**Crop spraying quadcopter, 10 litres**

**Who needs it and why**
- Spraying contractors and farm cooperatives treat small, steep or wet fields that a tractor can't enter.
- One operator drives out, sprays, refills and changes batteries all day.

**Goals and targets**
- Carry 10 litres (10 kg) of spray liquid.
- Fly for 0.18 h (just under 11 minutes) on one battery.
- Take-off mass, full tank and battery included: 30 kg at most.
- Peak thrust at least twice the take-off weight, for gusts and quick stops.
- Spray at least 3 L/min in all, over a swath of at least 3 m from 2 m above the crop.
- Folded for transport: at most 0.8 m wide, 1.2 m long and 0.75 m high.
- One person folds it, unfolds it and changes the battery without tools.

**Must fit**
- The battery packs that contractors already own: 44.4 V, 16 Ah, 104 x 92 x 215 mm, 4.3 kg.

**Conditions**
- Farm chemicals, dust and rain, with air up to 40 °C.
- Hosed down after each day's work. Electronics must stay dry.
- The lowest parts will strike the crop now and then and must not break.
- Parked upright on rough ground.

**Volume and making**
- 1,000 craft a year.
- The maker is a light metalworking and plastics shop. It has no equipment to lay up or cut composite sheet.
- Assembly is by hand, at benches, with ordinary hand tools.

---

**What four rotors have to lift**

I budget 14.3 kg for the craft with its battery, so 24.3 kg at take-off. My first sum of the pieces is higher: frame and covers 4.3, tank and pump 1.35, battery 4.3, arms 4 x 1.1, rotors 4 x 0.37 and blades 8 x 0.076 make 16.4 kg. Until a craft has been weighed, I check flight at 26.4 kg as well, which is 65 N a rotor.

The pack holds 44.4 x 16 = 710 Wh, and that settles the rotor size. A 784 mm rotor should give 63 N at 2,630 rpm and 2.2 N m, which is 606 W. Four of them, at about 80 % motor and controller efficiency, plus a 60 W pump, draw 3.1 kW. For 0.18 h that is 558 Wh. Rotors of 610 mm would fold smaller, but hover power rises as the diameter falls: 1.29 times, or some 710 Wh. That would drain the pack completely.

The motors drive directly. They use bought frameless 8118 outrunners, 2.4 N m continuous and 5 N m peak, at 100 rpm per volt. At 5 N m I expect 144 N at 3,970 rpm, and I size the structure for 147 N. The current is then 5 / 0.095 = 53 A, inside the controller's 80 A. The continuous rating sets a ceiling of its own: 2.4 N m corresponds to about 69 N a rotor, or 28 kg.

**Arms that fold in one plane**

The rotor axes stand 920 mm apart in a square, which leaves 136 mm between discs. Folding the arms downward is out: the rear rotors are 605 mm from their roots, and the arms lie only 365 mm above the ground. So they swing backward. Arms in one plane can't cross, and putting them at two heights would deepen the frame. The rear pair therefore turns 35 degrees, until it lies along the body, and the front pair turns 104 degrees and lies outside it. The front rotor axes end 285 mm from the centreline. With a blade pivot 31 mm farther out and 34 mm of blade beyond that, the half width is 350 mm.

Each arm is a bought carbon tube, 30 x 27 mm. Aluminium of the same section would add 300 g over the four. At full thrust the bending stress where a rear tube leaves its socket is 147 x 559 / 912 = 90 MPa, which is modest for carbon.

The hinge needs 0.4 mm of vertical play to swing. Over 18 mm of jaw depth that could become 13 mm at a rear rotor, so a plain locking pin won't do. I use a cone on an M6 screw, turned by a knob. With 2 N m on the knob it pushes up with 2 / (0.2 x 0.006) = 1.7 kN, of which I count on 1.6. After friction, its 30 degree flank draws the socket onto the fork's web with about 1.9 kN. Both directions of play are gone, and wear is taken up by turning further.

**Two plates with the arms between them**

The rear arm's moment at the fork is 147 x 0.605 = 89 N m. Two plates 46 mm apart take it as a couple of 1.9 kN, through one 5 mm dowel in each plate at 98 MPa shear. A single thick plate would have to carry it in bending. Carbon laminate would be lighter, but we can't cut it, so the plates are laser cut from 2 mm 7075-T6, and windows lighten the lower one. Channel rails, forks and posts hold them apart. Forks and sockets are sawn from extruded 6061 and milled, because each has one constant section that does most of its work.

**Ten litres in the middle**

Laid on the frame under the tank, the battery would lift the tank's top by 92 mm, from 665 to 757 mm, and break the limit. Slung below the frame, it would have to be changed from underneath, next to the strainer. It stands upright behind the tank instead, where a strap and one plug release it. There it tips the craft back with 42 x 0.128 = 5.4 N m, or 2.9 N a rotor. The electronics and pump sit ahead and offset part of that; the rotors trim out the rest. The tank's middle is 22 mm ahead of the rotors' middle, so a full load changes the trim by 98 x 0.022 = 2.2 N m, about 1.2 N a rotor.

The tank is blow-moulded HDPE in one piece, so there are no halves to join and seal. Its sump passes down through both plates, holds nearly 2 litres and drains to a strainer that comes out by hand. Two keepers reach into grooves along the sump and hold the tank on four rubber pads. Neck and outlet are trimmed square, so both seals lie on cut rims.

**Spraying into the downwash**

A spray boom would need its own folds and brackets. I hang a twin nozzle under each rotor, where the air carries the drops down. Eight 015 tips at 2 bar pass 8 x 0.59 x √(2/3) = 3.9 L/min; I count on 3.7 after losses. The bought diaphragm pump gives 5 L/min. Each rod hangs on a silicone sleeve that yields when the nozzle hits the crop.

**Blades, motors and heat**

The blades pivot so that they can point forward, beside the body, once the arms are folded. At 3,970 rpm each pulls 0.076 x 0.172 x 416² = 2.3 kN on its 8 mm sleeve. A hub below and a reamed bar above hold the sleeve at both ends. At 4,000 blades of each hand a year, moulded PA6-GF30 suits.

Pods and motor bases are die-cast A380, because they combine thin walls with many bosses. One wall of the pod also cools the controller. The turned bell has 18 milled passages and works as a fan, drawing air up between the coils. I estimate 45 K of warming in hover.

**Keeping liquid and leads apart**

Power board, flight controller and receiver sit in a gasketed bay on the upper plate. Leads enter through its floor in grommets filled with silicone, and no hose enters it. Each arm's power and pulse leads and its hose run inside its tube, with slack at the front folds. The pack's two heavy leads, 70 A in hover, run side by side so that their fields cancel at the compass in the nose.

**Building and servicing**

The lower plate takes rails, forks, posts, pump cradle, battery bay and skids. The finished arms slide into their forks, the hinge pins drop in from above, and the upper plate closes the frame with its board already fitted. Tank, covers and battery follow, and the propellers go on last. To change a blade, one undoes two M5 screws and lifts off the bar.

Hands at the filler and the main plug are among the rotors. The plug is the only isolator, and with disarming by radio alone a stray command could start the blades. So a toggle switch hangs under the nose, more than 110 mm below the discs, and the operator sets it to off before going nearer. On the ground the flight controller then holds all four motors off, whatever the radio sends, and a lost signal counts as off. The lever must be pulled before it moves, and in the air the flight controller ignores the switch, so neither a stalk nor a broken lead can stop the rotors. The switch's lead ends at the satellite antenna, whose bus carries the signal on, and no further lead enters the bay. Before release the switch must be tried with the blades off and the radio at full throttle.

**Check against the brief**

- 10 litres: to be confirmed by filling. By calculation it just fits, about 8 in the body and 2 in the sump, with little room above.
- 0.18 h: met on paper, 558 Wh of 710, or about 580 at the heavier mass; to be flown.
- Take-off mass: met, 24.3 kg budgeted and 26.4 kg by the sum of pieces. The motors would not hover continuously at the full 30 kg.
- Thrust: met by calculation with a fresh pack, 4 x 144 / 259 = 2.2 times the weight at 26.4 kg. To be tested on a nearly empty one, where voltage sags: twice the weight takes 3,770 rpm, or 37.7 V before the windings' drop, and whether the pack still gives that must be worked out first.
- Flow: met by calculation, 3.7 L/min against 3. Swath: to be tested.
- Folded size: met, about 700 x 1,058 x 665 mm where 800 x 1,200 x 750 is allowed.
- Folding and battery change without tools: met, with four knobs, a strap and a plug. One person is enough: the stiffest clip lets go of its arm at 12 / 0.605 = 20 N at the rotor.
- Battery pack: met for size, its bay leaves at least 0.5 mm on every side. Whether the contractors' packs have our 8 mm anti-spark plug and can give 215 A in bursts is open, and the buyer must be asked.
- Chemicals, dust, washing, rain, 40 °C air, crop strikes and standing on rough ground: to be tested.
- Making: the frame has no composite sheet, the FR4 circuit boards must be bought cut to shape, and the carbon tubes come drilled. Ordinary hand tools are not enough, since bearings, shafts, pivot sleeves, dowels and clinch nuts are pressed in: missed, unless the buyer allows a bench press or these pieces come ready pressed. The bench hours for 1,000 craft a year have yet to be worked out.

Weak spots. Blades fit for repeated load and skids fit for a hard landing are missed, and the model still lacks both corrections. Before release these two must be put right and the cradle stiffened and shaken:
- The blade eye has the smallest margin in the rotor: an estimated 90 MPa at the edge of the hole, against about 110 for moist nylon. No blade has been spun. The root must be thickened round the hole, with the size worked out for repeated load, and moist blades at 40 °C must pass a spin test at 4,860 rpm, where they pull 1.5 times as hard as at 3,970.
- The skids are not sized for a 2 m/s landing with a full tank, which brings 53 J. They and their bridges must be strengthened until the craft stays standing on them in a drop test at that speed and load.
- The pump cradle should sway at 65 Hz, above the pump's 50, but it hasn't been shaken. With the tank empty, at 14.3 kg, the rotors hover at 2,630 x √(35 / 63) = 1,960 rpm and their two blades beat at 65 Hz too, which would set the cradle swinging. With a full tank, at 26.4 kg, the beat is 89 Hz, so the cradle needs thicker sheet or a brace that lifts its sway well above that. Then the cradle must last a shake test at both beats.

design.py (build123d, millimetres) builds the pieces and their assembly, and ends with product, the parts list, where each made piece names the folder of its shop programs. Its other words: bodies: what moves as one, the first standing still; joins: how the copies of a body hold; joints: a tree, each at 0 in the pose drawn; holds_by: the pair that keeps a setting, or hand, or load; stops: copies that meet at the end of a range; followers: pushed along until they touch; cables: drawn only; order: each copy with the way it comes from, and how far; show: about six seconds of the product at work; comes_out: pulls right out; in_place: wound, tied or threaded where it sits; limbs: a latch, tab or flap that bends as part of its piece; carries: the load of its use; yearly: how many are made in a year; spec: the ratings, loads, sizes and flows of such a product; drives: what moves each axis; tools: tool points with their payload; balances: it walks, flies, swims or balances. Part 1 of 4:

FILE: design.py
import functools
import math

from build123d import *


# ---------------------------------------------------------------- layout: nose toward -y
ROTOR_XY = 460
FRAME_Z, SOCKET_FLOAT = 365, 0.4
ARM_Z = FRAME_Z + SOCKET_FLOAT / 2  # its lock lifts each arm against the upper jaw of the fork
FRONT_SWEEP, REAR_SWEEP = -35, 55
FRONT_REACH, REAR_REACH = 470, 605  # rotor axis to the mouth of the arm socket
FRONT_FOLD, REAR_FOLD = 104, 90 - REAR_SWEEP
PROP_ANGLES = (-130, -44, 39, -39)  # front right, front left, rear left, rear right
TUBE_D, TUBE_BORE = 30, 27
TUBE_SCREW_U, TUBE_SCREW_X, TUBE_SCREW_L, TUBE_HOLE = 34, -62, 8, 4.1  # a screw at each end stands in a hole of the tube: they set the rotor upright and keep it on
TUBE_SCREW_R = TUBE_BORE / 2 + TUBE_SCREW_L

# ---------------------------------------------------------------- frame
PLATE_T, FRAME_GAP = 2, 46
LOWER_TOP = FRAME_Z - FRAME_GAP / 2
LOWER_Z = LOWER_TOP - PLATE_T
UPPER_Z = FRAME_Z + FRAME_GAP / 2
UPPER_TOP = UPPER_Z + PLATE_T
LOWER_OUTLINE = [(36, -396), (86, -348), (120, -250), (120, -140), (153, -46), (111, 20), (111, 238)]
UPPER_OUTLINE = [(50, -304), (102, -276), (118, -246), (124, -150), (124, -128), (153, -46), (111, 20), (110, 168), (70, 238)]
# middle, width and length of the windows that lighten the lower plate
LOWER_WINDOWS = [(0, -310, 116, 36), (48, -264, 52, 30), (0, -176, 64, 50), (91, 50, 22, 66), (0, 128, 48, 96), (91, 165, 22, 46), (0, 216, 80, 24), (78, 214, 26, 28)]
WELL_CORNER, WELL_ROOM = 19, 3.3  # the tank's sump hangs clear of the lower plate
TRIM_PLAY, TRIM_T, TRIM_LIP, TRIM_REACH = 0.1, 1.6, 1.2, 6  # and bears on a rubber edging in the upper one
RAIL_X, RAIL_W, RAIL_WEB, RAIL_FLANGE, RAIL_FRONT, RAIL_REAR = 64.5, 8, 1.5, 6, -120, 172
RAIL_SCREW_X, RAIL_SCREW_YS = RAIL_X + RAIL_W / 2, (-110, -80, -52, 8, 84, 160)
POST_D, POST_THREAD, FRONT_POST = 10, 9, (90, -268)
PAD_PLACES, PAD_D, PAD_H = [(100, -80), (88, 36)], 20, 5
GROMMET_HOLE, GROMMET_BORE, GROMMET_D, GROMMET_LIP = 16, 12, 20, 2
ARM_GROMMET_HOLE, ARM_GROMMET_BORE, ARM_GROMMET_D = 22, 18, 26  # each arm's XT60 plug passes up through one on its leads
FRONT_GROMMET, REAR_GROMMET, REAR_LEAD_GROMMET, NOSE_GROMMET = (50, -180), (96, -112), (51, -151), (0, -273)
BUSH_BORE, BUSH_L, BUSH_FLANGE, BUSH_GRIP = 22, 11.8, (29, 1.8), 0.04  # guards the leads in the tube's end, in the fork and under the main socket
CLEAR = {3: 3.4, 4: 4.5, 5: 5.5, 6: 6.6, 8: 8.5, 12: 12.5}
PITCH = {3: 0.5, 4: 0.7, 5: 0.8, 6: 1.0}

# ---------------------------------------------------------------- arm fold: x along the arm from the socket's mouth, y toward the pin
HINGE_U, HINGE_V, HINGE_PIN_D, HINGE_PLAY = 8, 25, 8, 0.05
FORK_WEB, FORK_JAW, FORK_GAP, FORK_FROM, FORK_TO = 12, 18, 36, -35, 38
FORK_RELIEF, FORK_RELIEF_FROM, FORK_RELIEF_R, FORK_WINDOW = 3.5, 10, 6.5, TUBE_BORE
FORK_SCREW_U, FORK_SCREW_VS, FORK_THREAD = -7.5, (-28, -17, 17, 30), 8
DOWEL_D, DOWEL_L, DOWEL_PRESS, DOWEL_PLAY = 5, 8, 0.02, 0.02  # one in each plate takes the arm's bending moment, 2 kN, so that the fork cannot slip
SOCKET_L, SOCKET_H, SOCKET_HALF, SOCKET_FIN, SOCKET_RING, SOCKET_LIP = 46, FORK_GAP - SOCKET_FLOAT, 33, 6, 18, (29.2, 2)
SOCKET_SLIT, SLIT_SAW, SLIT_END, SOCKET_SCREWS = 2, 63, (28, 45), [(31, 22), (41, 22)]  # the slit stops short of the mouth, which stays a closed ring
SOCKET_TRIMS = [(20, -TUBE_SCREW_R), (27, 27)]  # beyond these corners the fins carry nothing
HINGE_SLOT = 1.5
# The lock is a cone on a screw. Its seat in the socket lies a little farther out, so that 2 N m on the knob draw the socket onto the fork's web with 1.9 kN
# and lift it against the upper jaw with 1.6 kN; turning on takes up the wear. It must back out four turns, against its O-ring, before the arm can fold.
LOCK_PIN, LOCK_TIP, LOCK_CONE, LOCK_PLAY, LOCK_DRAW, LOCK_HOLE, LOCK_TRAVEL = 8, 3, 30, 0.04, 0.3, 4, 5
LOCK_SHANK, LOCK_STEM, LOCK_STEM_L, LOCK_STEM_RELIEF = 12, 6, 30, (4.6, 2)
LOCK_RING, LOCK_GROOVE, LOCK_RING_Z = (5.5, 1.5), (5.6, 2), -6
LOCK_D, LOCK_PITCH, LOCK_THREAD, LOCK_RELIEF, LOCK_AF, LOCK_HEX, LOCK_SPACER_D = 12, 1, 6, (10.6, 2), 16, 13.5, 20
KNOB_D, KNOB_H, KNOB_HUB, KNOB_HUB_H, KNOB_BORE, KNOB_PIN, KNOB_PIN_Z = 32, 21, 12, 10, 12, (2, 10), 6  # DIN 6336
# A clip in the frame grips each folded tube with 100 N: 5.8 N m at the front and 12 at the rear, which holds the arms up to 60 degrees of roll.
# The jaws of the front pair reach a little past the canopy's sides
STOW_US, STOW_W, STOW_WALL, STOW_MOUTH, STOW_REACH, STOW_BACK = (66, 66, 136, 136), 36, 4.1, 25.6, 10.5, 25
STOW_H, STOW_HEAD, STOW_PLAY, STOW_DRAFT = FRAME_GAP - SOCKET_FLOAT, (8, 2), 0.2, 1  # it floats with the arm

# ---------------------------------------------------------------- pod: x outward from the rotor axis, z from the tube axis
POD_HALF, POD_TOP, POD_BOTTOM, POD_NOSE, POD_NECK, POD_TAIL, POD_WALL, POD_DRAFT, POD_BELLY = 26, 26, -26, 40, -44, -80, 2.5, 1.5, 9
SADDLE_TOP, SADDLE_T, SADDLE_R = -1, 5, 18
SADDLE_SCREWS = [(x, y) for x in (-71, -53) for y in (-21, 21)]
MOTOR_SCREWS, EAR_T, EAR_D = [(x, y) for x in (-16, 16) for y in (-31.5, 31.5)], 5, 11
POD_PORT, LAMP_PORT = 25, 9
CAP_HALF, CAP_TOP, CAP_BOSS_D, CAP_BOSS_TOP = 18.5, 44, 9, 13
LENS_D, LENS_TIP_D, LENS_H, LENS_WALL, LENS_Z, LENS_SCREW, LENS_FLUTES = 46, 38, 13, 2, -1, 10, 12
GASKET_T, GASKET_FITTED, LAMP_D, LAMP_LEAD, BOARD_T = 1.5, 1.25, 36, 1.8, 1.6
ESC_SIZE, ESC_X, ESC_Z, ESC_SCREW, ESC_SCREW_Z, ESC_THREAD = (32, 38, 22), 17, -21.5, 9, -12, 7
PHASE_PLUG, PHASE_PLUG_AT, PHASE_PITCH, LAMP_PLUG, LAMP_PLUG_AT, PLUG_PROUD = (7.6, 20.6, 16), (10, 6.5), 6, (4, 6, 13), (27, 10), 9  # on top of the controller
ESC_TOP = ESC_Z + ESC_SIZE[2]

# ---------------------------------------------------------------- motor, size 8118
MOTOR_D, BASE_FOOT_D, BASE_TOP, BASE_FLOOR, BASE_WALL = 88, 83, 43, 3, 2.2
STATOR_D, STATOR_BORE, STATOR_Z, STATOR_H, STATOR_SLOTS, COIL_END = 81, 30, 48, 18, 36, 3
BEARING_BORE, BEARING_D, BEARING_W, BEARING_RING, BEARING_ZS = 12, 24, 6, 15.8, (32, 65)  # 6901 C3, sealed on both sides
RING_Z, RING_TOP, RING_BORE, MAGNETS, MAGNET_T = 44, 71, 85, 42, 1.6
BELL_TOP, BELL_PAD_Z, BELL_SPIGOT_Z, BELL_SPIGOT_BORE = 78, 72, 68, 80
# The bell is a centrifugal fan: it draws 2.8 L/s in under the motor and up between the coils, which then run about 45 K warm in hover
FAN_SLOTS, FAN_SLOT_W, FAN_FROM, FAN_TOP = 18, 6, 24, 76
PILOT_D, PILOT_H, PILOT_PLAY, SHAFT_PRESS, JOURNAL_PRESS, SHAFT_WAIST, SHAFT_THREAD = 18, 3, 0.04, 0.04, 0.01, 11.9, 11
SEAT_PRESS, SEAT_PLAY = 0.01, 0.02  # both bearings go in with retaining compound; the upper one slides, and a wave washer sets the preload before that cures
WAVE_D, WAVE_BORE, WAVE_T, WAVE_H = 23.6, 19.5, 0.3, 1.2  # 2.1 high when free
SPACER_D, SPACER_BORE, SHAFT_WASHER = 15, 12.1, (5.3, 15, 2)  # the shaft screw clamps both inner rings and their spacer against the bell
KEY_D, KEY_L, KEY_Z, KEY_PROUD, GLUE_GAP = 3, 6, 54, 1.6, 0.04  # the pin that keys the stator
PHASE_PORT, PHASE_PORT_R, PHASE_PORT_ANGLE, PHASE_BORE, PHASE_GROMMET = 12, 29, -25, 8, 16
STEM_TOP = BEARING_ZS[1] + BEARING_W
SPACER_Z = BEARING_ZS[0] + BEARING_W
WAVE_Z = BEARING_ZS[1] - WAVE_H
SHAFT_END = BEARING_ZS[0] + 0.5

# ---------------------------------------------------------------- propeller, 31 inch, 15 inch pitch
# 63 N at 2630 rpm and 2.2 N m in hover; 144 N at 3970 rpm and 5 N m, when each blade pulls outward with 2.3 kN.
HUB_T, HUB_WAIST, HUB_SCREW, HUB_POCKET, PIVOT_R, ROOT_D, ROOT_T = 10, 36, (9, 12.5), (9, 4), 31, 26, 7.8
HUB_SCREWS = [(a * HUB_SCREW[0], b * HUB_SCREW[1]) for a, b in ((-1, -1), (-1, 1), (1, 1), (1, -1))]
SLIP_D, SLIP_T, BLADE_PAD_T, BAR_T, BAR_W = 25, 0.8, 2, 3, 16
PIVOT_D, PIVOT_PLAY, PIVOT_PRESS, PIVOT_BORE, PIVOT_SEAT, PIVOT_LEAD, PIVOT_WASHER, PIVOT_HOLE = 8, 0.04, 0.03, 5.2, 3, 0.3, (5.3, 10, 1), 8.2  # the sleeve that a blade turns on
SPRING_FITTED = 0.6  # each of two; 0.25 more or less on the pair leaves 105 to 160 N
BLADE_LAG, BLADE_LEAD = 132, 150  # degrees until a blade meets the hub, or the other blade's pad
HUB_TOP = BELL_TOP + HUB_T
ROOT_Z = HUB_TOP + SLIP_T
BAR_Z = ROOT_Z + ROOT_T + SLIP_T + BLADE_PAD_T
PIVOT_L = BAR_Z + BAR_T + 2 * SPRING_FITTED - HUB_TOP + PIVOT_SEAT
# distance from the pivot, leading edge, trailing edge, blade angle, thickness, rise, fullness of the section
BLADE_ROWS = [(0, 12, -12, 0, 5.6, 0, 1), (9, 11.5, -11.5, 0, 5.6, 0, 1), (18, 11, -12, 0, 5.6, 0, 1), (30, 12.5, -14, 7, 5.9, 0, 0.7), (45, 16, -20, 14, 6.2, 0, 0.4),
              (62, 19, -26, 18, 6.4, 0.1, 0.1), (82, 21, -31, 19, 6.4, 0.3, 0), (105, 22, -34, 18, 6.2, 0.5, 0), (135, 21, -33, 16.5, 5.8, 0.8, 0), (170, 19.5, -30, 15, 5.3, 1.2, 0),
              (205, 18, -26.5, 13.5, 4.7, 1.7, 0), (240, 16.5, -23, 12.5, 4.1, 2.2, 0), (275, 15, -20, 11.5, 3.5, 2.7, 0), (308, 13.5, -17, 10.5, 2.8, 3.2, 0),
              (334, 12, -14, 10, 2.3, 3.6, 0), (350, 10.5, -11.5, 9.5, 1.9, 3.8, 0), (358, 9, -9.5, 9, 1.6, 3.9, 0), (361, 7.5, -7.5, 9, 1.4, 4, 0)]
BLADE_LAND, BLADE_CAMBER, ROOT_RECESS = 0.9, 0.035, (7.5, 11.5, 1)  # the recess leaves a thick boss round the pivot, which takes the blade's whole pull

# ---------------------------------------------------------------- nozzle rod
ROD_X, ROD_D, ROD_TOP, ROD_END, ROD_BORE, ROD_THREAD, ROD_PITCH, ROD_THREAD_L = -4, 15, -63, -114, 5, 12, 1.25, 20
SLEEVE_D, CLIP_W, NOZZLE_SEAL_D = 18, 5, 11.4
SPIGOT_D, SPIGOT_L, SPIGOT_BARB_D, BARB_L = 10, 12, 11.2, 4
HEAD_FLANGE, HEAD_SCREW, HEAD_PILOT, HEAD_BARB_TOP = (20, 38, 3), 14, 9, -12
VALVE_Z, VALVE_REACH, NOZZLE_FORK_Z, NOZZLE_SPREAD, NOZZLE_BRANCH = -134, 31, -158, 38, 30
SLEEVE_TOP = POD_BOTTOM - HEAD_FLANGE[2]

# ---------------------------------------------------------------- antenna on each rear arm
COLLAR_X, COLLAR_W, COLLAR_R, COLLAR_EAR, COLLAR_SCREW, COLLAR_DROP, COLLAR_FLOOR, ANTENNA_L = -402, 18, 17.5, 28, 23, 38, 5, 98

# ---------------------------------------------------------------- skids
SKID_D, SKID_WALL, SKID_BEND, SKID_X, SKID_LEAN, SKID_RISE = 22, 1.2, 50, 194, 17, 312
SKID_CORNERS = [(-200, 1), (-288, 1), (-308, 0), (345, 0), (273, 1), (194, 1)]  # y, and whether at the top
FOOT_D, FOOT_L, FOOT_BORE, FOOT_CORE, FOOT_RIB, FOOT_YS = 45, 42, 21.4, 32, 9, (-216, 250)
MOUNT_L, MOUNT_W, MOUNT_GAP, MOUNT_BOLT, MOUNT_YS = 32, 28, 1.6, 10, (-221, 214)
BRIDGE_T, BRIDGE_LOBE, BRIDGE_BOSS = 6, 6.5, (13, 15)  # it yields at 97 N m, about as the skid's tube does
SKID_Z = FOOT_D / 2
MOUNT_X = SKID_X - SKID_RISE * math.sin(math.radians(SKID_LEAN))
MOUNT_Z = SKID_Z + SKID_RISE * math.cos(math.radians(SKID_LEAN))
BRIDGE_Z = LOWER_Z - BRIDGE_T
MOUNT_H = BRIDGE_Z - MOUNT_Z

# ---------------------------------------------------------------- tank
TANK_Y, TANK_WALL, TANK_SEAT, TANK_DRAFT = -22, 2.2, 393.5, 1  # the keepers press the tank 0.5 into its pads
# height, half width, front, rear
TANK_ROWS = [(388, 142, -112, 68), (406, 151, -117, 72), (424, 153, -118, 73), (442, 153, -117, 73), (460, 151, -114, 72), (478, 144, -109, 70), (496, 137, -103, 67), (514, 134, -98, 64),
             (532, 129, -93, 60), (550, 117, -88, 56), (568, 103, -83, 51), (586, 88, -78, 45), (604, 73, -73, 38), (618, 60, -68, 30), (629, 45, -61, 19), (637, 28, -48, 4)]
# height, half width, front of the raised panels
PANEL_ROWS = [(388, 90, -127), (480, 90, -127), (496, 89, -118), (560, 88, -108), (594, 73, -89), (614, 58, -75), (626, 38, -56)]
WING_ROWS = [(388, 128, -113), (462, 133, -113), (482, 125, -109), (556, 72, -99)]
RIB_ROWS = [(486, 21, -114), (512, 24, -123), (564, 24, -117), (606, 24, -93), (624, 23, -77), (636, 20, -57)]
PANEL_FLANK, WING_FLANK, RIB_FLANK = 24, 12, 13
SUMP_HALF, SUMP_FRONT, SUMP_REAR, SUMP_KNEE, SUMP_FLOOR, SUMP_FLARE, SUMP_TAPER = 56.2, -105, 61, 284, 262, 6, 1.2
GROOVE_DEPTH, GROOVE_H, GROOVE_DRAFT = 10, 6, 0.6  # along each side of the sump; a keeper, screwed under the frame, reaches into it
KEEPER_T, KEEPER_L, KEEPER_FROM, KEEPER_TO, KEEPER_NOTCH = 3, 88, 47, 75, (16, 20)
NECK_D, NECK_ROOT, NECK_STEP_Z, NECK_TOP = 80, 84, 644, 659
# Canister threads S 88 x 6 and S 41 x 4: root, bore of the cap or nut, pitch, turns, height and foot of the rib. They overlap by 1.8 and 1.3 a side
NECK_THREAD, THREAD_Z, THREAD_FLANK = (NECK_ROOT, 89.2, 6, 1.5, 2.2, 2.7), 647.5, 15
OUTLET_THREAD, OUTLET_THREAD_Z, OUTLET_END, OUTLET_BLEND = (38, 41.8, 4, 2, 1.6, 2.1), 248.5, 246, 2
LID_D, LID_H, LID_WALL, VENT_D = 94, 22, 2.4, 5
SEAL_T, SEAL_FITTED, FOAM_T, FOAM_FITTED = 2, 1.6, 3, 2  # the cap's foam seal needs 55 N, or 1.6 N m
OUTLET_FLANGE, OUTLET_BOSS, STRAINER_D, STRAINER_H, UNION_WALL, UNION_H = 3, 22, 26, 36, 2.5, 20
ELBOW_THREAD, ELBOW_PITCH, ELBOW_L, ELBOW_AF, ELBOW_D, ELBOW_DROP, ELBOW_REACH, ELBOW_GRIP = 13.16, 1.337, 7, 16, 21, 17.5, 30, 23  # G1/4, push-in for 12 mm

# ---------------------------------------------------------------- canopy
CANOPY_WALL, CANOPY_REAR, CANOPY_RIM, CANOPY_SILL, CANOPY_NOTCH, CANOPY_DRAFT = 2.2, -130, 344, 392, -256, 3
# y, ridge height, half width of the hood, heights of its edge, of the trough and of the shoulder
CANOPY_ROWS = [(-125, 470, 72, 469, 444, 453), (-175, 467, 71, 464, 440, 444), (-225, 457, 69, 453, 431, 430), (-275, 441, 67, 435, 418, 412),
               (-325, 421, 65, 411, 401, 389), (-375, 396, 63, 381, 376, 361), (-425, 367, 61, 348, 343, 330)]
BROW = [(0, -411), (54, -383), (112, -333)]
BROW_BEVEL = [(0, -411, 370), (60, -379, 373), (0, -399, 383)]
CHIN = [(0, -420), (56, -399), (112, -336)]
CHIN_LIP, CHIN_TOP = 349, 359
BUMPER_TIP, BUMPER_R, BUMPER_BACK, BUMPER_TOP, BUMPER_HALF, BUMPER_FLANK, BUMPER_LEAN = -421.5, 85, -370, 362, 28, 30, 9  # raised in the middle of the chin
# y, x, half width and height of the two creases
CREASE_ROWS = [(-236, 28, 1, -0.4), (-260, 32, 3.5, 1.3), (-280, 35, 5, 2), (-305, 31, 4.5, 1.8), (-330, 27, 4, 1.5), (-355, 25, 3, 1.1), (-378, 24, 1, -0.4)]
LUG_YS, LUG_Z, LUG_FOOT, LUG_H, LUG_T, LUG_W = (-150, -238), 401, 17, 17, 4, 12

# ---------------------------------------------------------------- tail cover
# y, half width, heights of the shoulder and of the top
TAIL_ROWS = [(72, 108, 424, 446), (114, 108, 421, 442), (156, 106, 414, 433), (198, 90, 406, 420), (240, 66, 398, 405)]
TAIL_FRONT, TAIL_REAR, TAIL_BEVEL, TAIL_LUG_YS = 76, 236, 30, (86, 142)
TAIL_OPENING = [(59, 60), (59, 180), (45, 180), (45, 216)]

# ---------------------------------------------------------------- battery
BATTERY, BAY_Y, BAY_H, BAY_WALL, BAY_DRAFT, BAY_STAND = (104, 92, 215), 128, 125, 2, 0.75, 10
BAY_SCREWS = [(x, y) for x in (-36, 36) for y in (-32, 32)]
STRAP_W, STRAP_T = 25, 1.5
MAIN_Y, MAIN_BODY, MAIN_SCREW, MAIN_POLE, MAIN_LIFT = 202, (30, 14), 21, 7, 20  # the plug stands 25 proud of the tail cover, with 28 for a finger on each side
MAIN_Z = UPPER_TOP + MAIN_LIFT

# ---------------------------------------------------------------- electronics
# They stand on the upper plate, in a sealed bay under the canopy. All leads come up through its floor, in grommets filled with silicone; no hose enters it.
HOOD_HALF, HOOD_FRONT, HOOD_REAR, HOOD_CORNER, HOOD_WALL, HOOD_DRAFT = 65, -284, -137, 6, 1.5, 2  # inside the bay's cover
HOOD_TOP, HOOD_KNEE, HOOD_BROW, HOOD_RIM, HOOD_RIM_T, HOOD_EAR_D = 446, -215, 424, 8, 2.4, 9
HOOD_SCREWS = [(side * 78, y) for y in (-146, -256) for side in (1, -1)]
CLINCH, BREATHER = (4.2, 0.9, 6.3, 1.5), (3, 10, 0.3)  # the barometer breathes through a membrane in the floor
BOARD_Y, BOARD_SIZE, BOARD_LIFT = -202, (80, 120), 8
BOARD_SCREWS = [(x, y) for x in (-34, 34) for y in (-54, 54)]
XT60_PLACES, XT60_PITCH = [(28, -2), (-28, -2), (-28, 26), (28, 26)], 7.2
XT30_PLACES, XT30_PITCH = [(14, -52), (-14, -52)], 5
MAIN_PADS = [(11, 54), (-11, 54)]
FC_SIZE, FC_Y = (40, 54, 15), -4
FC_PORTS = [(14, 20), (-14, 20), (-5, 20), (5, 20), (14, -20), (7, -20), (0, -20), (-7, -20), (-14, -20)]
PMU_AT, PMU_SIZE, RADIO_AT, RADIO_SIZE = (-53, -240), (14, 40, 30), (53, -240), (13, 46, 32)
GNSS_Y, GNSS_D, GNSS_H = -360, 54, 14  # in the tip of the nose; the battery's two leads run together, so that their fields cancel at its compass
# The motor switch stands on the lower plate, with its lever below: diameter and height of its body, flats and height of its nut, end of its bush
SWITCH_AT, SWITCH_D, SWITCH_PITCH, SWITCH_BODY, SWITCH_NUT, SWITCH_END = (48, -350), 12, 1, (18, 18), (17, 5), -9
LEAD_D, LEAD_CLIP_XS, LEAD_CLIP_T, LEAD_CLIP_SCREW = 6.5, (40, 32), 1.2, 12
BOARD_Z = UPPER_TOP + BOARD_LIFT
BOARD_TOP = BOARD_Z + BOARD_T

# ---------------------------------------------------------------- pump and its cradle
CRADLE_Z, CRADLE_HALF, CRADLE_FLANGE, CRADLE_FRONT, CRADLE_REAR, CRADLE_TONGUE, CRADLE_BEND = 246, 61, 77, -121, -69, -187, 3
CRADLE_T = 2.5
CRADLE_WINDOW_Y, CRADLE_WINDOW = -135, (44, 84, 8)  # width, length and corner of the window that lightens its floor
PUMP_Z, PUMP_REAR, PUMP_L, PUMP_HALF, PUMP_PORT_Y = 220, -66, 123, 38, -95
PUMP_SCREWS = [(x, y) for x in (-31, 31) for y in (-132, -178)]
METER_Z, METER_SCREW, METER_OFF, METER_HALF = 274, 20, 11, 26
MANIFOLD_Y, MANIFOLD_IN, MANIFOLD_OUTS, MANIFOLD_H = -160, -58, (32, -32, -12, 12), 28
MANIFOLD_SCREWS = [(-46, -146), (46, -146)]
SUCTION_HOSE, PRESSURE_HOSE, HOSE_BEND, HOSE_CREST, HOSE_CRIMP, HOSE_GRIP = (12, 9), (8, 5.5), 3, 0.5, 0.4, 0.1  # outside and bore; bends in diameters
SUCTION_REACH, METER_HOSE_TOP, MANIFOLD_STOP = 80, 326, 12

UP = (Align.CENTER, Align.CENTER, Align.MIN)
DOWN = (Align.CENTER, Align.CENTER, Align.MAX)


def slope(degrees):
    return math.tan(math.radians(degrees))


def both_sides(half):
    """A symmetric outline from its right half."""
    return [*half, *[(-x, y) for x, y in half[::-1]]]


def left_and_right(*places):
    return [(side * x, y) for x, y in places for side in (1, -1)]


def outline(points, plane=Plane.XY, radius=0):
    with BuildSketch(plane) as sketch:
        with BuildLine():
            Polyline(*points, close=True)
        make_face()
        if radius:
            fillet(sketch.vertices(), radius)
    return sketch.sketch


def turned(points):
    """A solid of revolution about z from (radius, height) corners."""
    with BuildPart() as part:
        revolve(outline(points, Plane.XZ), axis=Axis.Z)
    return part.part


def tap_drill_depth(size, depth):
    return depth + 3 * PITCH[size]


def tapped_hole(size, depth):
    """A blind thread down from z = 0, with the tap drill's hole under it."""
    core, end = (size - PITCH[size]) / 2, tap_drill_depth(size, depth)
    return turned([(0, 0), (size / 2, 0), (size / 2, -depth), (core, -depth), (core, -end), (0, -end - core * slope(31))])


def smooth_wire(corners, cuts):
    """A closed wire through the corners, each blended over its cut length."""
    points, edges, ends = [Vector(c) for c in corners], [], []
    for k, (p, cut) in enumerate(zip(points, cuts)):
        a, b = (p + (q - p).normalized() * cut for q in (points[k - 1], points[(k + 1) % len(points)]))
        ends.append((a, p, b, cut))
    for k, (a, p, b, cut) in enumerate(ends):
        if cut:
            edges.append(Edge.make_bezier(a, p, b, weights=[1, 0.8, 1]))
        edges.append(Edge.make_line(b, ends[(k + 1) % len(ends)][0]))
    return Wire(edges)


def inset(corners, wall):
    """The corners of an anticlockwise outline, moved in by one wall."""
    out = []
    for k, p in enumerate(map(Vector, corners)):
        a, b = (p - Vector(corners[k - 1])).normalized(), (Vector(corners[(k + 1) % len(corners)]) - p).normalized()
        q = p + Vector(-a.Y - b.Y, a.X + b.X) * (wall / (1 + a.dot(b)))
        out.append((q.X, q.Y))
    return out


# The four arms: front right, front left, rear left, rear right.
SIDES, ENDS = (1, -1, -1, 1), (-1, -1, 1, 1)
SWEEPS = (FRONT_SWEEP, 180 - FRONT_SWEEP, 180 - REAR_SWEEP, REAR_SWEEP)
REACHES = (FRONT_REACH, FRONT_REACH, REAR_REACH, REAR_REACH)
PODS = [Pos(side * ROTOR_XY, end * ROTOR_XY, ARM_Z) * Rot(0, 0, sweep) for side, end, sweep in zip(SIDES, ENDS, SWEEPS)]
HINGES = [pod * Pos(-reach, 0, 0) * Rot(0 if side > 0 else 180, 0, 0) for pod, reach, side in zip(PODS, REACHES, SIDES)]


def at(place, x=0, y=0, z=0):
    return tuple((place * Pos(x, y, z)).position)


FOLDS = (FRONT_FOLD, FRONT_FOLD, REAR_FOLD, REAR_FOLD)
FOLDED = [hinge * Pos(HINGE_U, HINGE_V) * Rot(0, 0, fold) * Pos(-HINGE_U, -HINGE_V) for hinge, fold in zip(HINGES, FOLDS)]
FORKS = [Pos(0, 0, FRAME_Z - ARM_Z) * hinge for hinge in HINGES]
STOWS = [arm * Pos(u, 0, 0) for arm, u in zip(FOLDED, STOW_US)]
HINGE_PINS = [at(hinge, HINGE_U, HINGE_V)[:2] for hinge in HINGES]
FORK_SCREWS = [at(hinge, FORK_SCREW_U, v)[:2] for v in FORK_SCREW_VS for hinge in HINGES]
FORK_DOWELS = [at(hinge, -FORK_WEB / 2)[:2] for hinge in HINGES]
LOCK_PLACES = [at(hinge, HINGE_U, -HINGE_V)[:2] for hinge in HINGES]
RAIL_SCREWS = left_and_right(*[(RAIL_SCREW_X, y) for y in RAIL_SCREW_YS])
CRADLE_SCREWS, KEEPER_SCREWS = RAIL_SCREWS[:4], RAIL_SCREWS[4:8]
BRIDGE_SCREW = (FORK_SCREWS[0][0], FORK_SCREWS[0][1] - MOUNT_YS[0])  # into a fork at the front, into a post at the tail
BRIDGE_SCREWS = left_and_right(*[(BRIDGE_SCREW[0], BRIDGE_SCREW[1] + y) for y in MOUNT_YS])
POSTS = [*left_and_right(FRONT_POST), *BRIDGE_SCREWS[2:]]
BOARD_POSTS = [(x, BOARD_Y + y) for x, y in BOARD_SCREWS]
MAIN_GROMMETS = [(x, BOARD_Y + y) for x, y in MAIN_PADS]
LEAD_CLIPS = [Pos(x, y, LOWER_TOP + BOARD_LIFT) * Rot(0, 0, turn) for x, y, turn in zip(LEAD_CLIP_XS, (MAIN_GROMMETS[0][1], MAIN_Y), (0, 180))]
LEAD_POSTS = [at(clip, 0, LEAD_CLIP_SCREW)[:2] for clip in LEAD_CLIPS]
MOUNTS = left_and_right(*[(MOUNT_X, y) for y in MOUNT_YS])
MOUNT_BOLTS = [(x, y + step) for x, y in MOUNTS for step in (-MOUNT_BOLT, MOUNT_BOLT)]
LOWER_GROMMETS = [*left_and_right(FRONT_GROMMET, REAR_GROMMET), NOSE_GROMMET]
UPPER_GROMMETS = [*MAIN_GROMMETS, NOSE_GROMMET]
ARM_GROMMETS = left_and_right(FRONT_GROMMET, REAR_LEAD_GROMMET)
STRAP_X = BATTERY[0] / 2 + STRAP_T / 2


def canopy_half_width(y, z=CANOPY_SILL):
    run = CANOPY_REAR - y
    return 135 - 0.05 * run - 0.0005 * run ** 2 - (z - CANOPY_SILL) * slope(CANOPY_DRAFT)


def lug_place(side, y, half_width):
    """On the upper plate, against the inside of a cover, with x pointing out through its wall."""
    toe = math.degrees(math.atan(half_width(y + 0.5) - half_width(y - 0.5)))
    return Pos(side * (half_width(y) - CANOPY_WALL - 0.03), y, UPPER_TOP) * Rot(0, 0, -toe if side > 0 else 180 + toe)


def tail_half_width(y):
    (y0, half0, *_), (y1, half1, *_) = next(pair for pair in zip(TAIL_ROWS, TAIL_ROWS[1:]) if y <= pair[1][0])
    return half0 + (half1 - half0) * (y - y0) / (y1 - y0)


CANOPY_LUGS = [lug_place(side, y, lambda y: canopy_half_width(y, UPPER_TOP)) for y in LUG_YS for side in (1, -1)]
TAIL_LUGS = [lug_place(side, y, tail_half_width) for y in TAIL_LUG_YS for side in (1, -1)]
LUGS = CANOPY_LUGS + TAIL_LUGS
LUG_SCREW = -LUG_FOOT + 6
LUG_FACE = Pos(-(LUG_Z - UPPER_TOP) * slope(CANOPY_DRAFT), 0, LUG_Z - UPPER_TOP) * Rot(0, 90 - CANOPY_DRAFT, 0)
ESC_FACES = [Pos(ESC_X + x, POD_HALF - (POD_TOP - ESC_SCREW_Z) * slope(POD_DRAFT), ESC_SCREW_Z) * Rot(-90 - POD_DRAFT, 0, 0) for x in (-ESC_SCREW, ESC_SCREW)]
SERVICE_FACE = Pos(ESC_X + ESC_SCREW, (POD_TOP - ESC_SCREW_Z) * slope(POD_DRAFT) - POD_HALF, ESC_SCREW_Z) * Rot(90 + POD_DRAFT, 0, 0)  # a screw closes the way to the controller's set-up button
LAMP_FACE = Pos(POD_NOSE - (POD_TOP - LENS_Z) * slope(POD_DRAFT), 0, LENS_Z) * Rot(0, 90 + POD_DRAFT, 0)


# ================================================================ frame
def sump_plan(half, front, rear):
    """Widest on the mould's parting."""
    return both_sides([(half - (TANK_Y - front) * slope(SUMP_TAPER), front), (half, TANK_Y), (half - (rear - TANK_Y) * slope(SUMP_TAPER), rear)])


def well(room):
    """The sump's outline with room all round."""
    with BuildSketch() as sketch:
        add(outline(sump_plan(SUMP_HALF + room, SUMP_FRONT - room, SUMP_REAR + room)))
        fillet([corner for corner in sketch.vertices() if abs(corner.Y - TANK_Y) > 1], WELL_CORNER + room)
    return sketch.sketch


def plate_openings(dowel_hole, grommets):
    """What both plates have: holes for screws, dowels and grommets, and slots for the tenons of the stowage clips."""
    along, across = (STOW_W + STOW_PLAY) / 2, (STOW_WALL + STOW_PLAY) / 2
    with BuildSketch() as openings:
        with Locations(*FORK_SCREWS, *RAIL_SCREWS, *POSTS):
            Circle(CLEAR[4] / 2)
        with Locations(*FORK_DOWELS):
            Circle(dowel_hole / 2)
        with Locations(*grommets):
            Circle(GROMMET_HOLE / 2)
        for stow in STOWS:
            add(outline([at(stow, u, STOW_BACK + v)[:2] for u, v in both_sides([(along, -across), (along, across)])]))
    return openings.sketch


def lower_plate_outline(dowel_hole):
    with BuildSketch() as plate:
        add(outline(both_sides(LOWER_OUTLINE), radius=10))
        add(plate_openings(dowel_hole, LOWER_GROMMETS), mode=Mode.SUBTRACT)
        for x, y, wide, long in LOWER_WINDOWS:
            with Locations(*left_and_right((x, y))):
                RectangleRounded(wide, long, 8, mode=Mode.SUBTRACT)
        add(well(WELL_ROOM), mode=Mode.SUBTRACT)
        with Locations(*MOUNT_BOLTS, *HINGE_PINS, *[(x, BAY_Y + y) for x, y in BAY_SCREWS]):
            Circle(CLEAR[4] / 2, mode=Mode.SUBTRACT)
        with Locations(*LEAD_POSTS):
            Circle(CLEAR[3] / 2, mode=Mode.SUBTRACT)
        with Locations(SWITCH_AT):
            Circle(CLEAR[SWITCH_D] / 2, mode=Mode.SUBTRACT)
        with Locations(*LOCK_PLACES):
            Circle(CLEAR[LOCK_D] / 2, mode=Mode.SUBTRACT)
        with Locations(*left_and_right((STRAP_X + 1, BAY_Y))):
            SlotOverall(STRAP_W + 6, STRAP_T + 2, rotation=90, mode=Mode.SUBTRACT)
    return plate.sketch


def make_lower_plate():
    with BuildPart() as plate:
        extrude(lower_plate_outline(DOWEL_D + DOWEL_PLAY), amount=PLATE_T)
    return plate.part


def upper_plate_outline(dowel_hole):
    with BuildSketch() as plate:
        add(outline(both_sides(UPPER_OUTLINE), radius=10))
        add(plate_openings(dowel_hole, UPPER_GROMMETS), mode=Mode.SUBTRACT)
        add(well(TRIM_T), mode=Mode.SUBTRACT)
        with Locations(*ARM_GROMMETS):
            Circle(ARM_GROMMET_HOLE / 2, mode=Mode.SUBTRACT)
        with Locations(*HINGE_PINS):  # the hinge pins come out through these
            Circle(CLEAR[HINGE_PIN_D] / 2, mode=Mode.SUBTRACT)
        with Locations((0, BAY_Y)):
            RectangleRounded(BATTERY[0] + 12, BATTERY[1] + 9, 4, mode=Mode.SUBTRACT)
        with Locations((0, MAIN_Y)):
            Circle(TUBE_BORE / 2, mode=Mode.SUBTRACT)
        with Locations(*left_and_right((MAIN_SCREW, MAIN_Y)), *BOARD_POSTS, *[at(lug, LUG_SCREW)[:2] for lug in LUGS]):
            Circle(CLEAR[3] / 2, mode=Mode.SUBTRACT)
        with Locations(*HOOD_SCREWS):
            Circle(CLINCH[0] / 2, mode=Mode.SUBTRACT)
        with Locations((0, BOARD_Y)):
            Circle(BREATHER[0] / 2, mode=Mode.SUBTRACT)
    return plate.sketch


def make_upper_plate():
    with BuildPart() as plate:
        extrude(upper_plate_outline(DOWEL_D + DOWEL_PLAY), amount=PLATE_T)
    return plate.part


def make_tank_keeper():
    """Drawn for the right side, y = 0 on the tank's middle; the notch passes a fork screw's head as it slides in."""
    with BuildPart() as keeper:
        with BuildSketch() as plan:
            with Locations((KEEPER_FROM, 0)):
                Rectangle(KEEPER_TO - KEEPER_FROM, KEEPER_L, align=(Align.MIN, Align.CENTER))
            with Locations((KEEPER_TO, 0)):
                Rectangle(*KEEPER_NOTCH, mode=Mode.SUBTRACT)
            fillet(plan.vertices(), 3)
            with Locations(*[(x, y - TANK_Y) for x, y in KEEPER_SCREWS[::2]]):
                Circle(CLEAR[4] / 2, mode=Mode.SUBTRACT)
        extrude(amount=KEEPER_T)
    return keeper.part


RAIL_SECTION = [(0, -FRAME_GAP / 2), (RAIL_W, -FRAME_GAP / 2), (RAIL_W, RAIL_FLANGE - FRAME_GAP / 2), (RAIL_WEB, RAIL_FLANGE - FRAME_GAP / 2),
                (RAIL_WEB, FRAME_GAP / 2 - RAIL_FLANGE), (RAIL_W, FRAME_GAP / 2 - RAIL_FLANGE), (RAIL_W, FRAME_GAP / 2), (0, FRAME_GAP / 2)]


def make_rail():
    with BuildPart() as rail:
        extrude(outline(RAIL_SECTION, Plane.XZ.offset(-RAIL_FRONT)), amount=RAIL_REAR - RAIL_FRONT, dir=(0, 1, 0))
        with Locations(*[(RAIL_SCREW_X - RAIL_X, y) for y in RAIL_SCREW_YS]):
            Hole(4 / 2)
    return rail.part


def make_post():
    with BuildPart() as post:
        Cylinder(POST_D / 2, FRAME_GAP, align=UP)
        chamfer(post.edges().filter_by(GeomType.CIRCLE), 0.5)
        with Locations(Pos(0, 0, FRAME_GAP), Rot(180, 0, 0)):
            add(tapped_hole(4, POST_THREAD), mode=Mode.SUBTRACT)
    return post.part


LUG_SECTION = [(-LUG_FOOT, 0), (0, 0), (-LUG_H * slope(CANOPY_DRAFT), LUG_H), (-LUG_H * slope(CANOPY_DRAFT) - LUG_T, LUG_H), (-LUG_T * (1 + slope(CANOPY_DRAFT)), LUG_T), (-LUG_FOOT, LUG_T)]


def make_cover_lug():
    with BuildPart() as lug:
        extrude(outline(LUG_SECTION, Plane.XZ), amount=LUG_W / 2, both=True)
        with Locations(Pos(LUG_SCREW, 0, 0), LUG_FACE):
            Cylinder(3 / 2, 4 * LUG_T, mode=Mode.SUBTRACT)
    return lug.part


# ================================================================ arm fold
DOWEL_DEPTH = DOWEL_L - PLATE_T + 0.5


def make_fork():
    seat = (DOWEL_D - DOWEL_PRESS) / 2
    with BuildPart() as fork:
        with BuildSketch(Plane.XZ.offset(-FORK_FROM)):
            with Locations((-FORK_WEB, 0)):
                Rectangle(FORK_WEB + FORK_JAW, FRAME_GAP, align=(Align.MIN, Align.CENTER))
            Rectangle(FORK_JAW, FORK_GAP, align=(Align.MIN, Align.CENTER), mode=Mode.SUBTRACT)
        extrude(amount=FORK_FROM - FORK_TO)
        with BuildSketch(Plane.YZ):  # room for the socket's heel; its far edge is the fold stop
            with Locations((FORK_RELIEF_FROM, 0)):
                RectangleRounded(FORK_TO, FORK_GAP, FORK_RELIEF_R, align=(Align.MIN, Align.CENTER))
        extrude(amount=-FORK_RELIEF, mode=Mode.SUBTRACT)
        Cylinder(FORK_WINDOW / 2, 3 * FORK_WEB, rotation=(0, 90, 0), mode=Mode.SUBTRACT)
        with Locations((HINGE_U, HINGE_V)):
            Hole(HINGE_PIN_D / 2)
        with Locations((HINGE_U, -HINGE_V)):
            Hole(LOCK_D / 2)  # M12 x 1 in both jaws, so that one fork serves left and right
        with Locations(*[Pos(FORK_SCREW_U, v, side * FRAME_GAP / 2) * Rot(90 - 90 * side, 0, 0) for v in FORK_SCREW_VS for side in (1, -1)]):
            add(tapped_hole(4, FORK_THREAD), mode=Mode.SUBTRACT)
        with Locations(*[Pos(-FORK_WEB / 2, 0, side * FRAME_GAP / 2) * Rot(90 - 90 * side, 0, 0) for side in (1, -1)]):
            add(turned([(0, 0), (seat, 0), (seat, -DOWEL_DEPTH), (0, -DOWEL_DEPTH - seat * slope(31))]), mode=Mode.SUBTRACT)
    return fork.part


def socket_section():
    """A ring between two fins; the thick wall on the lock's side carries the cone's push from fin to fin."""
    with BuildSketch() as section:
        Rectangle(2 * SOCKET_HALF, SOCKET_H)
        Rectangle(2 * SOCKET_HALF, SOCKET_H - 2 * SOCKET_FIN, mode=Mode.SUBTRACT)
        Circle(SOCKET_RING)
        Rectangle(TUBE_SCREW_R, SOCKET_H, align=(Align.MAX, Align.CENTER))
        Rectangle(2 * SOCKET_HALF, SOCKET_H, mode=Mode.INTERSECT)
    return section.sketch


LOCK_SEAT = (HINGE_U + LOCK_DRAW, -HINGE_V)


def make_socket():
    lip, shoulder = SOCKET_LIP[0] / 2, SOCKET_LIP[1]
    with BuildPart() as socket:
        extrude(Plane.YZ * socket_section(), amount=SOCKET_L)
        with Locations(Plane.YZ):
            add(turned([(0, 0), (lip, 0), (lip, shoulder), (TUBE_D / 2, shoulder), (TUBE_D / 2, SOCKET_L - 0.5), (TUBE_D / 2 + 0.5, SOCKET_L), (0, SOCKET_L)]), mode=Mode.SUBTRACT)
        with BuildSketch():
            with Locations(SLIT_END):
                Circle(SLIT_SAW / 2)
                Rectangle(SOCKET_L, SLIT_SAW, align=(Align.MIN, Align.CENTER))
        extrude(amount=SOCKET_SLIT / 2, both=True, mode=Mode.SUBTRACT)
        for u, v in SOCKET_TRIMS:
            with Locations((u, v)):
                Box(SOCKET_L, SOCKET_HALF, FRAME_GAP, align=(Align.MIN, Align.MIN if v > 0 else Align.MAX, Align.CENTER), mode=Mode.SUBTRACT)
        with Locations((HINGE_U, HINGE_V)):
            Hole(HINGE_PIN_D / 2)
        with Locations(*[Pos(*LOCK_SEAT, side * SOCKET_H / 2) * Rot(90 - 90 * side, 0, 0) for side in (1, -1)]):  # a seat in each fin, for left and right
            CounterSinkHole(LOCK_HOLE / 2, LOCK_PIN / 2, SOCKET_H / 2, 2 * LOCK_CONE)
        with Locations(Pos(TUBE_SCREW_U, 0, 0) * Rot(90, 0, 0)):
            Cylinder(4 / 2, TUBE_SCREW_R, align=UP, mode=Mode.SUBTRACT)
        with Locations(*SOCKET_SCREWS):
            Cylinder(CLEAR[4] / 2, SOCKET_H, align=UP, mode=Mode.SUBTRACT)
            Cylinder(4 / 2, SOCKET_H, align=DOWN, mode=Mode.SUBTRACT)
    return socket.part


LOCK_R = (LOCK_PIN - LOCK_PLAY) / 2
LOCK_CONE_H = (LOCK_R - LOCK_TIP / 2) / slope(LOCK_CONE)
LOCK_PIN_Z = ARM_Z - SOCKET_H / 2 - (LOCK_DRAW - LOCK_PLAY / 2) / slope(LOCK_CONE)  # the foot of the cone, when it is home
LOCK_NECK = FRAME_Z - FORK_GAP / 2 - 0.5 - BRIDGE_Z
LOCK_FLOOR = LOCK_PIN_Z - LOCK_SHANK - LOCK_TRAVEL - BRIDGE_Z
LOCK_END = -LOCK_SHANK - LOCK_STEM_L
KNOB_Z = LOCK_END + KNOB_BORE


def make_lock_body():
    """Screwed into the lower jaw until its shoulder, z = 0, seats. The floor of its bore keeps the pin from being lost."""
    r, (relief, wide), guide = LOCK_D / 2, LOCK_RELIEF, LOCK_PIN / 2
    run_out = LOCK_NECK - LOCK_THREAD
    with BuildPart() as body:
        with BuildSketch():
            RegularPolygon(LOCK_AF / 2, 6, major_radius=False)
        extrude(amount=-LOCK_HEX)
        add(turned([(0, 0), (r, 0), (r, run_out - wide), (relief / 2, run_out - wide), (relief / 2, run_out), (r, run_out), (r, LOCK_NECK - 0.6), (r - 0.6, LOCK_NECK), (0, LOCK_NECK)]))
        add(turned([(0, LOCK_FLOOR), (guide, LOCK_FLOOR), (guide, LOCK_NECK - 0.5), (guide + 0.5, LOCK_NECK), (0, LOCK_NECK)]), mode=Mode.SUBTRACT)
        Hole(LOCK_STEM / 2)
    return body.part


def make_lock_pin():
    stem, (groove, wide), (relief, long) = LOCK_STEM / 2, LOCK_GROOVE, LOCK_STEM_RELIEF
    with BuildPart() as pin:
        add(turned([(0, LOCK_END), (stem - 0.6, LOCK_END), (stem, LOCK_END + 0.6), (stem, -LOCK_SHANK - long), (relief / 2, -LOCK_SHANK - long), (relief / 2, -LOCK_SHANK),
                    (LOCK_R - 0.5, -LOCK_SHANK), (LOCK_R, 0.5 - LOCK_SHANK), (LOCK_R, 0), (LOCK_TIP / 2, LOCK_CONE_H), (0, LOCK_CONE_H)]))
        with Locations((0, 0, LOCK_RING_Z - wide / 2)):
            add(make_washer(groove, LOCK_PIN, wide), mode=Mode.SUBTRACT)
        with Locations((0, 0, KNOB_Z - KNOB_PIN_Z)):
            Cylinder(KNOB_PIN[0] / 2, 2 * LOCK_STEM, rotation=(0, 90, 0), mode=Mode.SUBTRACT)
    return pin.part


def make_lock_spacer():
    """Stands in for the skid bridge under the rear locks."""
    return make_washer(CLEAR[LOCK_D], LOCK_SPACER_D, BRIDGE_T)

def make_stowage_clip():
    """x runs along the folded tube. Its back stands between the plates, with a tenon in each; a jaw opens 2.2, which is 1.2 % of strain."""
    outer, lip, (wide, thick) = TUBE_D / 2 + STOW_WALL, math.sqrt(TUBE_D ** 2 - STOW_MOUTH ** 2) / 2, STOW_HEAD
    mouth = [(0, STOW_MOUTH / 2), (-lip, STOW_MOUTH / 2), (-lip - outer, STOW_MOUTH / 2 + outer * slope(30))]
    with BuildSketch(Plane.YZ) as body:
        Circle(outer)
        with Locations((-STOW_REACH, 0)):
            Rectangle(outer, FRAME_GAP, align=(Align.MAX, Align.CENTER), mode=Mode.SUBTRACT)
        Rectangle(STOW_BACK, STOW_WALL, align=(Align.MIN, Align.CENTER))
        with Locations((STOW_BACK, 0)):
            Rectangle(STOW_WALL, STOW_H + 2 * PLATE_T)
        with Locations(*[(STOW_BACK, side * (STOW_H - thick) / 2) for side in (1, -1)]):
            Rectangle(wide, thick)
    with BuildSketch(Plane.YZ) as opening:
        Circle(TUBE_D / 2)
        add(outline([*mouth, *[(y, -z) for y, z in mouth[::-1]]]))
    with BuildPart() as clip:
        extrude(body.sketch, amount=STOW_W / 2, taper=STOW_DRAFT, both=True)
        extrude(opening.sketch, amount=STOW_W / 2, taper=-STOW_DRAFT, both=True, mode=Mode.SUBTRACT)
    return clip.part


HINGE_PIN_L = FRAME_GAP + PLATE_T


def make_hinge_pin():
    """Drops in through the upper plate, stands on the lower one and is screwed to it, while a screwdriver holds it by its slot."""
    with BuildPart() as pin:
        Cylinder((HINGE_PIN_D - HINGE_PLAY) / 2, HINGE_PIN_L, align=UP)
        chamfer(pin.edges().filter_by(GeomType.CIRCLE), 0.5)
        with Locations(Rot(180, 0, 0)):
            add(tapped_hole(4, FORK_THREAD), mode=Mode.SUBTRACT)
        with Locations((0, 0, HINGE_PIN_L)):
            Box(HINGE_PIN_D, HINGE_SLOT, HINGE_SLOT, align=DOWN, mode=Mode.SUBTRACT)
    return pin.part


# ================================================================ pod
def pod_trough(wall, rear, edge):
    """The pod's drafted body, moved in by one wall, from its nose back to rear."""
    lean = (POD_TOP - POD_BOTTOM - wall) * slope(POD_DRAFT)
    with BuildSketch(Plane.YZ) as section:
        add(outline(both_sides([(POD_HALF - wall - lean, POD_BOTTOM + wall), (POD_HALF - wall, POD_TOP)])))
        fillet(section.vertices().group_by(Axis.Y)[0], POD_BELLY - wall)
    side = [(rear + wall, POD_TOP + 1), (rear + wall, POD_TOP), (rear + wall + lean, POD_BOTTOM + wall), (rear + wall + lean, POD_BOTTOM - 1),
            (POD_NOSE - wall - lean, POD_BOTTOM - 1), (POD_NOSE - wall - lean, POD_BOTTOM + wall), (POD_NOSE - wall, POD_TOP), (POD_NOSE - wall, POD_TOP + 1)]
    with BuildPart() as trough:
        extrude(section.sketch, amount=-2 * POD_TAIL, both=True)
        extrude(outline(side, Plane.XZ), amount=2 * POD_HALF, both=True, mode=Mode.INTERSECT)
        ends = trough.faces().sort_by(Axis.X)
        fillet([rim for face in (ends[0], ends[-1]) for rim in face.edges() if rim.center().Z < POD_TOP - 1], edge)
    return trough.part


def pod_room(wall):
    """The hollow of the pod, open at the top."""
    return pod_trough(wall, POD_NECK, 1)


def above_saddle():
    lean = (POD_TOP - SADDLE_TOP) * slope(1)
    with BuildPart() as room:
        extrude(outline([(2 * POD_TAIL, SADDLE_TOP), (POD_NECK, SADDLE_TOP), (POD_NECK + lean, POD_TOP), (2 * POD_TAIL, POD_TOP)], Plane.XZ), amount=4 * POD_HALF, both=True)
    return room.part


POD_FLOOR, HEAD_BOSS_H = POD_BOTTOM + POD_WALL, 5


def pod_casting():
    under = SADDLE_TOP - SADDLE_T
    with BuildPart() as relief:
        extrude(outline([(2 * POD_TAIL, under), (POD_NECK, under), (POD_NECK + 0.7, 2 * under + POD_BOTTOM), (2 * POD_TAIL, 2 * under + POD_BOTTOM)], Plane.XZ), amount=2 * POD_HALF, both=True)
        Cylinder(SADDLE_R, -4 * POD_TAIL, rotation=(0, 90, 0), mode=Mode.SUBTRACT)
    with BuildPart() as pod:
        add(pod_trough(0, POD_TAIL, 2))
        add(relief.part, mode=Mode.SUBTRACT)
        add(above_saddle(), mode=Mode.SUBTRACT)
        with Locations((TUBE_SCREW_X, 0, -TUBE_SCREW_R)):
            Cone(4.2, 4.6, TUBE_SCREW_L, align=UP)
        with Locations(Plane.YZ.offset(POD_NECK)):  # the tube stops against the neck wall
            Cylinder(TUBE_D / 2, -POD_TAIL, align=DOWN, mode=Mode.SUBTRACT)
        with BuildSketch(Plane.XY.offset(POD_TOP)):
            with Locations(*[(x, 0) for x in sorted({x for x, _ in MOTOR_SCREWS})]):
                SlotCenterToCenter(2 * MOTOR_SCREWS[1][1], EAR_D, rotation=90)
        extrude(amount=-EAR_T, taper=3)
        add(pod_room(POD_WALL), mode=Mode.SUBTRACT)
        with Locations(*[(ROD_X, y, POD_FLOOR) for y in (-HEAD_SCREW, HEAD_SCREW)]):
            Cone(3.8, 3.4, HEAD_BOSS_H, align=UP)
    return pod.part


POD_DRAIN = (-30, 0, 3)


def make_pod():
    with BuildPart() as pod:
        add(pod_casting())
        with Locations(*MOTOR_SCREWS, *SADDLE_SCREWS):
            Hole(CLEAR[4] / 2)
        with Locations((ROD_X, 0)):
            Hole((HEAD_PILOT + 0.3) / 2)
        with Locations((ROD_X, -HEAD_SCREW), (ROD_X, HEAD_SCREW)):
            Hole(3 / 2)
        with Locations((TUBE_SCREW_X, 0)):
            Hole(4 / 2)
        with Locations(POD_DRAIN[:2]):
            Hole(POD_DRAIN[2] / 2)
        with Locations(Plane.YZ.offset(POD_NECK)):
            Cylinder(POD_PORT / 2, 12, mode=Mode.SUBTRACT)
        with Locations(*ESC_FACES):
            Cylinder(CLEAR[3] / 2, 8, mode=Mode.SUBTRACT)
        with Locations(SERVICE_FACE):
            Cylinder(3 / 2, 8, mode=Mode.SUBTRACT)
        with Locations(LAMP_FACE):
            Cylinder(LAMP_PORT / 2, 8, mode=Mode.SUBTRACT)
            with Locations((0, -LENS_SCREW), (0, LENS_SCREW)):
                Cylinder(CLEAR[3] / 2, 8, mode=Mode.SUBTRACT)
    return pod.part


CAP_FROM, CAP_TO, CAP_Z = POD_TAIL + 0.5, POD_NECK - 0.5, -SADDLE_TOP


def cap_pocket():
    """The hollow of the pod cap, open toward the motor."""
    with BuildSketch(Plane.YZ.offset(CAP_TO)) as mouth:
        add(outline(both_sides([(CAP_HALF - 3, 14), (CAP_HALF - 3.8, CAP_TOP - POD_WALL)])))
        Circle(TUBE_D / 2 + POD_WALL, mode=Mode.SUBTRACT)
        fillet(mouth.vertices(), 1.6)
    with BuildPart() as pocket:
        extrude(mouth.sketch, amount=CAP_FROM + POD_WALL + 1 - CAP_TO, taper=1.2)
    return pocket.part


def pod_cap_casting():
    with BuildPart() as cap:
        with BuildSketch(Plane.XY.offset(CAP_Z)):
            with Locations(((CAP_FROM + CAP_TO) / 2, 0)):
                RectangleRounded(CAP_TO - CAP_FROM, 2 * CAP_HALF, 3.5)
        extrude(amount=CAP_TOP - CAP_Z, taper=1)
        fillet(cap.edges().group_by(Axis.Z)[-1], 2)
        with BuildSketch(Plane.XY.offset(CAP_Z)):
            with Locations(*[(x, 0) for x in sorted({x for x, _ in SADDLE_SCREWS})]):
                SlotCenterToCenter(2 * SADDLE_SCREWS[1][1], CAP_BOSS_D, rotation=90)
        extrude(amount=CAP_BOSS_TOP - CAP_Z, taper=1.5)
        Cylinder(TUBE_D / 2, -4 * POD_TAIL, rotation=(0, 90, 0), mode=Mode.SUBTRACT)
        add(cap_pocket(), mode=Mode.SUBTRACT)
    return cap.part


def make_pod_cap():
    with BuildPart() as cap:
        add(pod_cap_casting())
        with Locations(*SADDLE_SCREWS):
            Hole(4 / 2)
    return cap.part


def make_lens():
    foot, tip = LENS_D / 2, LENS_TIP_D / 2
    lean = math.degrees(math.atan((foot - tip) / LENS_H))
    with BuildPart() as lens:
        Cone(foot, tip, LENS_H, align=UP)
        fillet(lens.edges().group_by(Axis.Z)[-1], 3)
        with PolarLocations((foot + tip) / 2, LENS_FLUTES, start_angle=180 / LENS_FLUTES):
            with Locations(Pos(-0.3, 0, LENS_H / 2 + 2.5) * Rot(0, -lean, 0)):
                Cone(0.9, 1.2, LENS_H, mode=Mode.SUBTRACT)
        Cone(foot - LENS_WALL, tip - LENS_WALL + 0.5, LENS_H - LENS_WALL, align=UP, mode=Mode.SUBTRACT)
        with Locations((0, -LENS_SCREW, BOARD_T), (0, LENS_SCREW, BOARD_T)):
            Cone(2.9, 3.1, LENS_H - LENS_WALL - BOARD_T, align=UP)
            Cone(2.5 / 2, 2.25 / 2, LENS_H - LENS_WALL - BOARD_T, align=UP, mode=Mode.SUBTRACT)
    return lens.part


def lamp_disc(d, port, t):
    with BuildPart() as disc:
        with BuildSketch():
            Circle(d / 2)
            with Locations((0, -LENS_SCREW), (0, LENS_SCREW)):
                Circle(3.2 / 2, mode=Mode.SUBTRACT)
            if port:
                Circle(port / 2, mode=Mode.SUBTRACT)
        extrude(amount=t)
    return disc.part


def make_lens_gasket():
    return lamp_disc(LENS_D, LAMP_PORT, GASKET_T)


def make_lamp_board():
    return lamp_disc(LAMP_D, 0, BOARD_T)


# ================================================================ motor
BASE_PILOT_Z, BASE_PILOT_R, STEM_MIDDLE, STEM_BORE, STEM_SHOULDER = POD_TOP - 2, POD_HALF - POD_WALL - 0.3, 52, 21.2, 33.6
BASE_BOSS_H, BASE_LAND, TURN_STOCK = 9, 2.5, 0.6
BASE_VENTS, BASE_VENT = [(0, -32.5), (0, 32.5)], (20, 11)  # cooling air comes in here, on both sides of the pod
PHASE_PLACE = Rot(0, 0, PHASE_PORT_ANGLE) * Pos(PHASE_PORT_R, 0, 0)
KEY_PLACE = Pos(-STATOR_BORE / 2 - KEY_PROUD, 0, KEY_Z) * Rot(0, 90, 0)
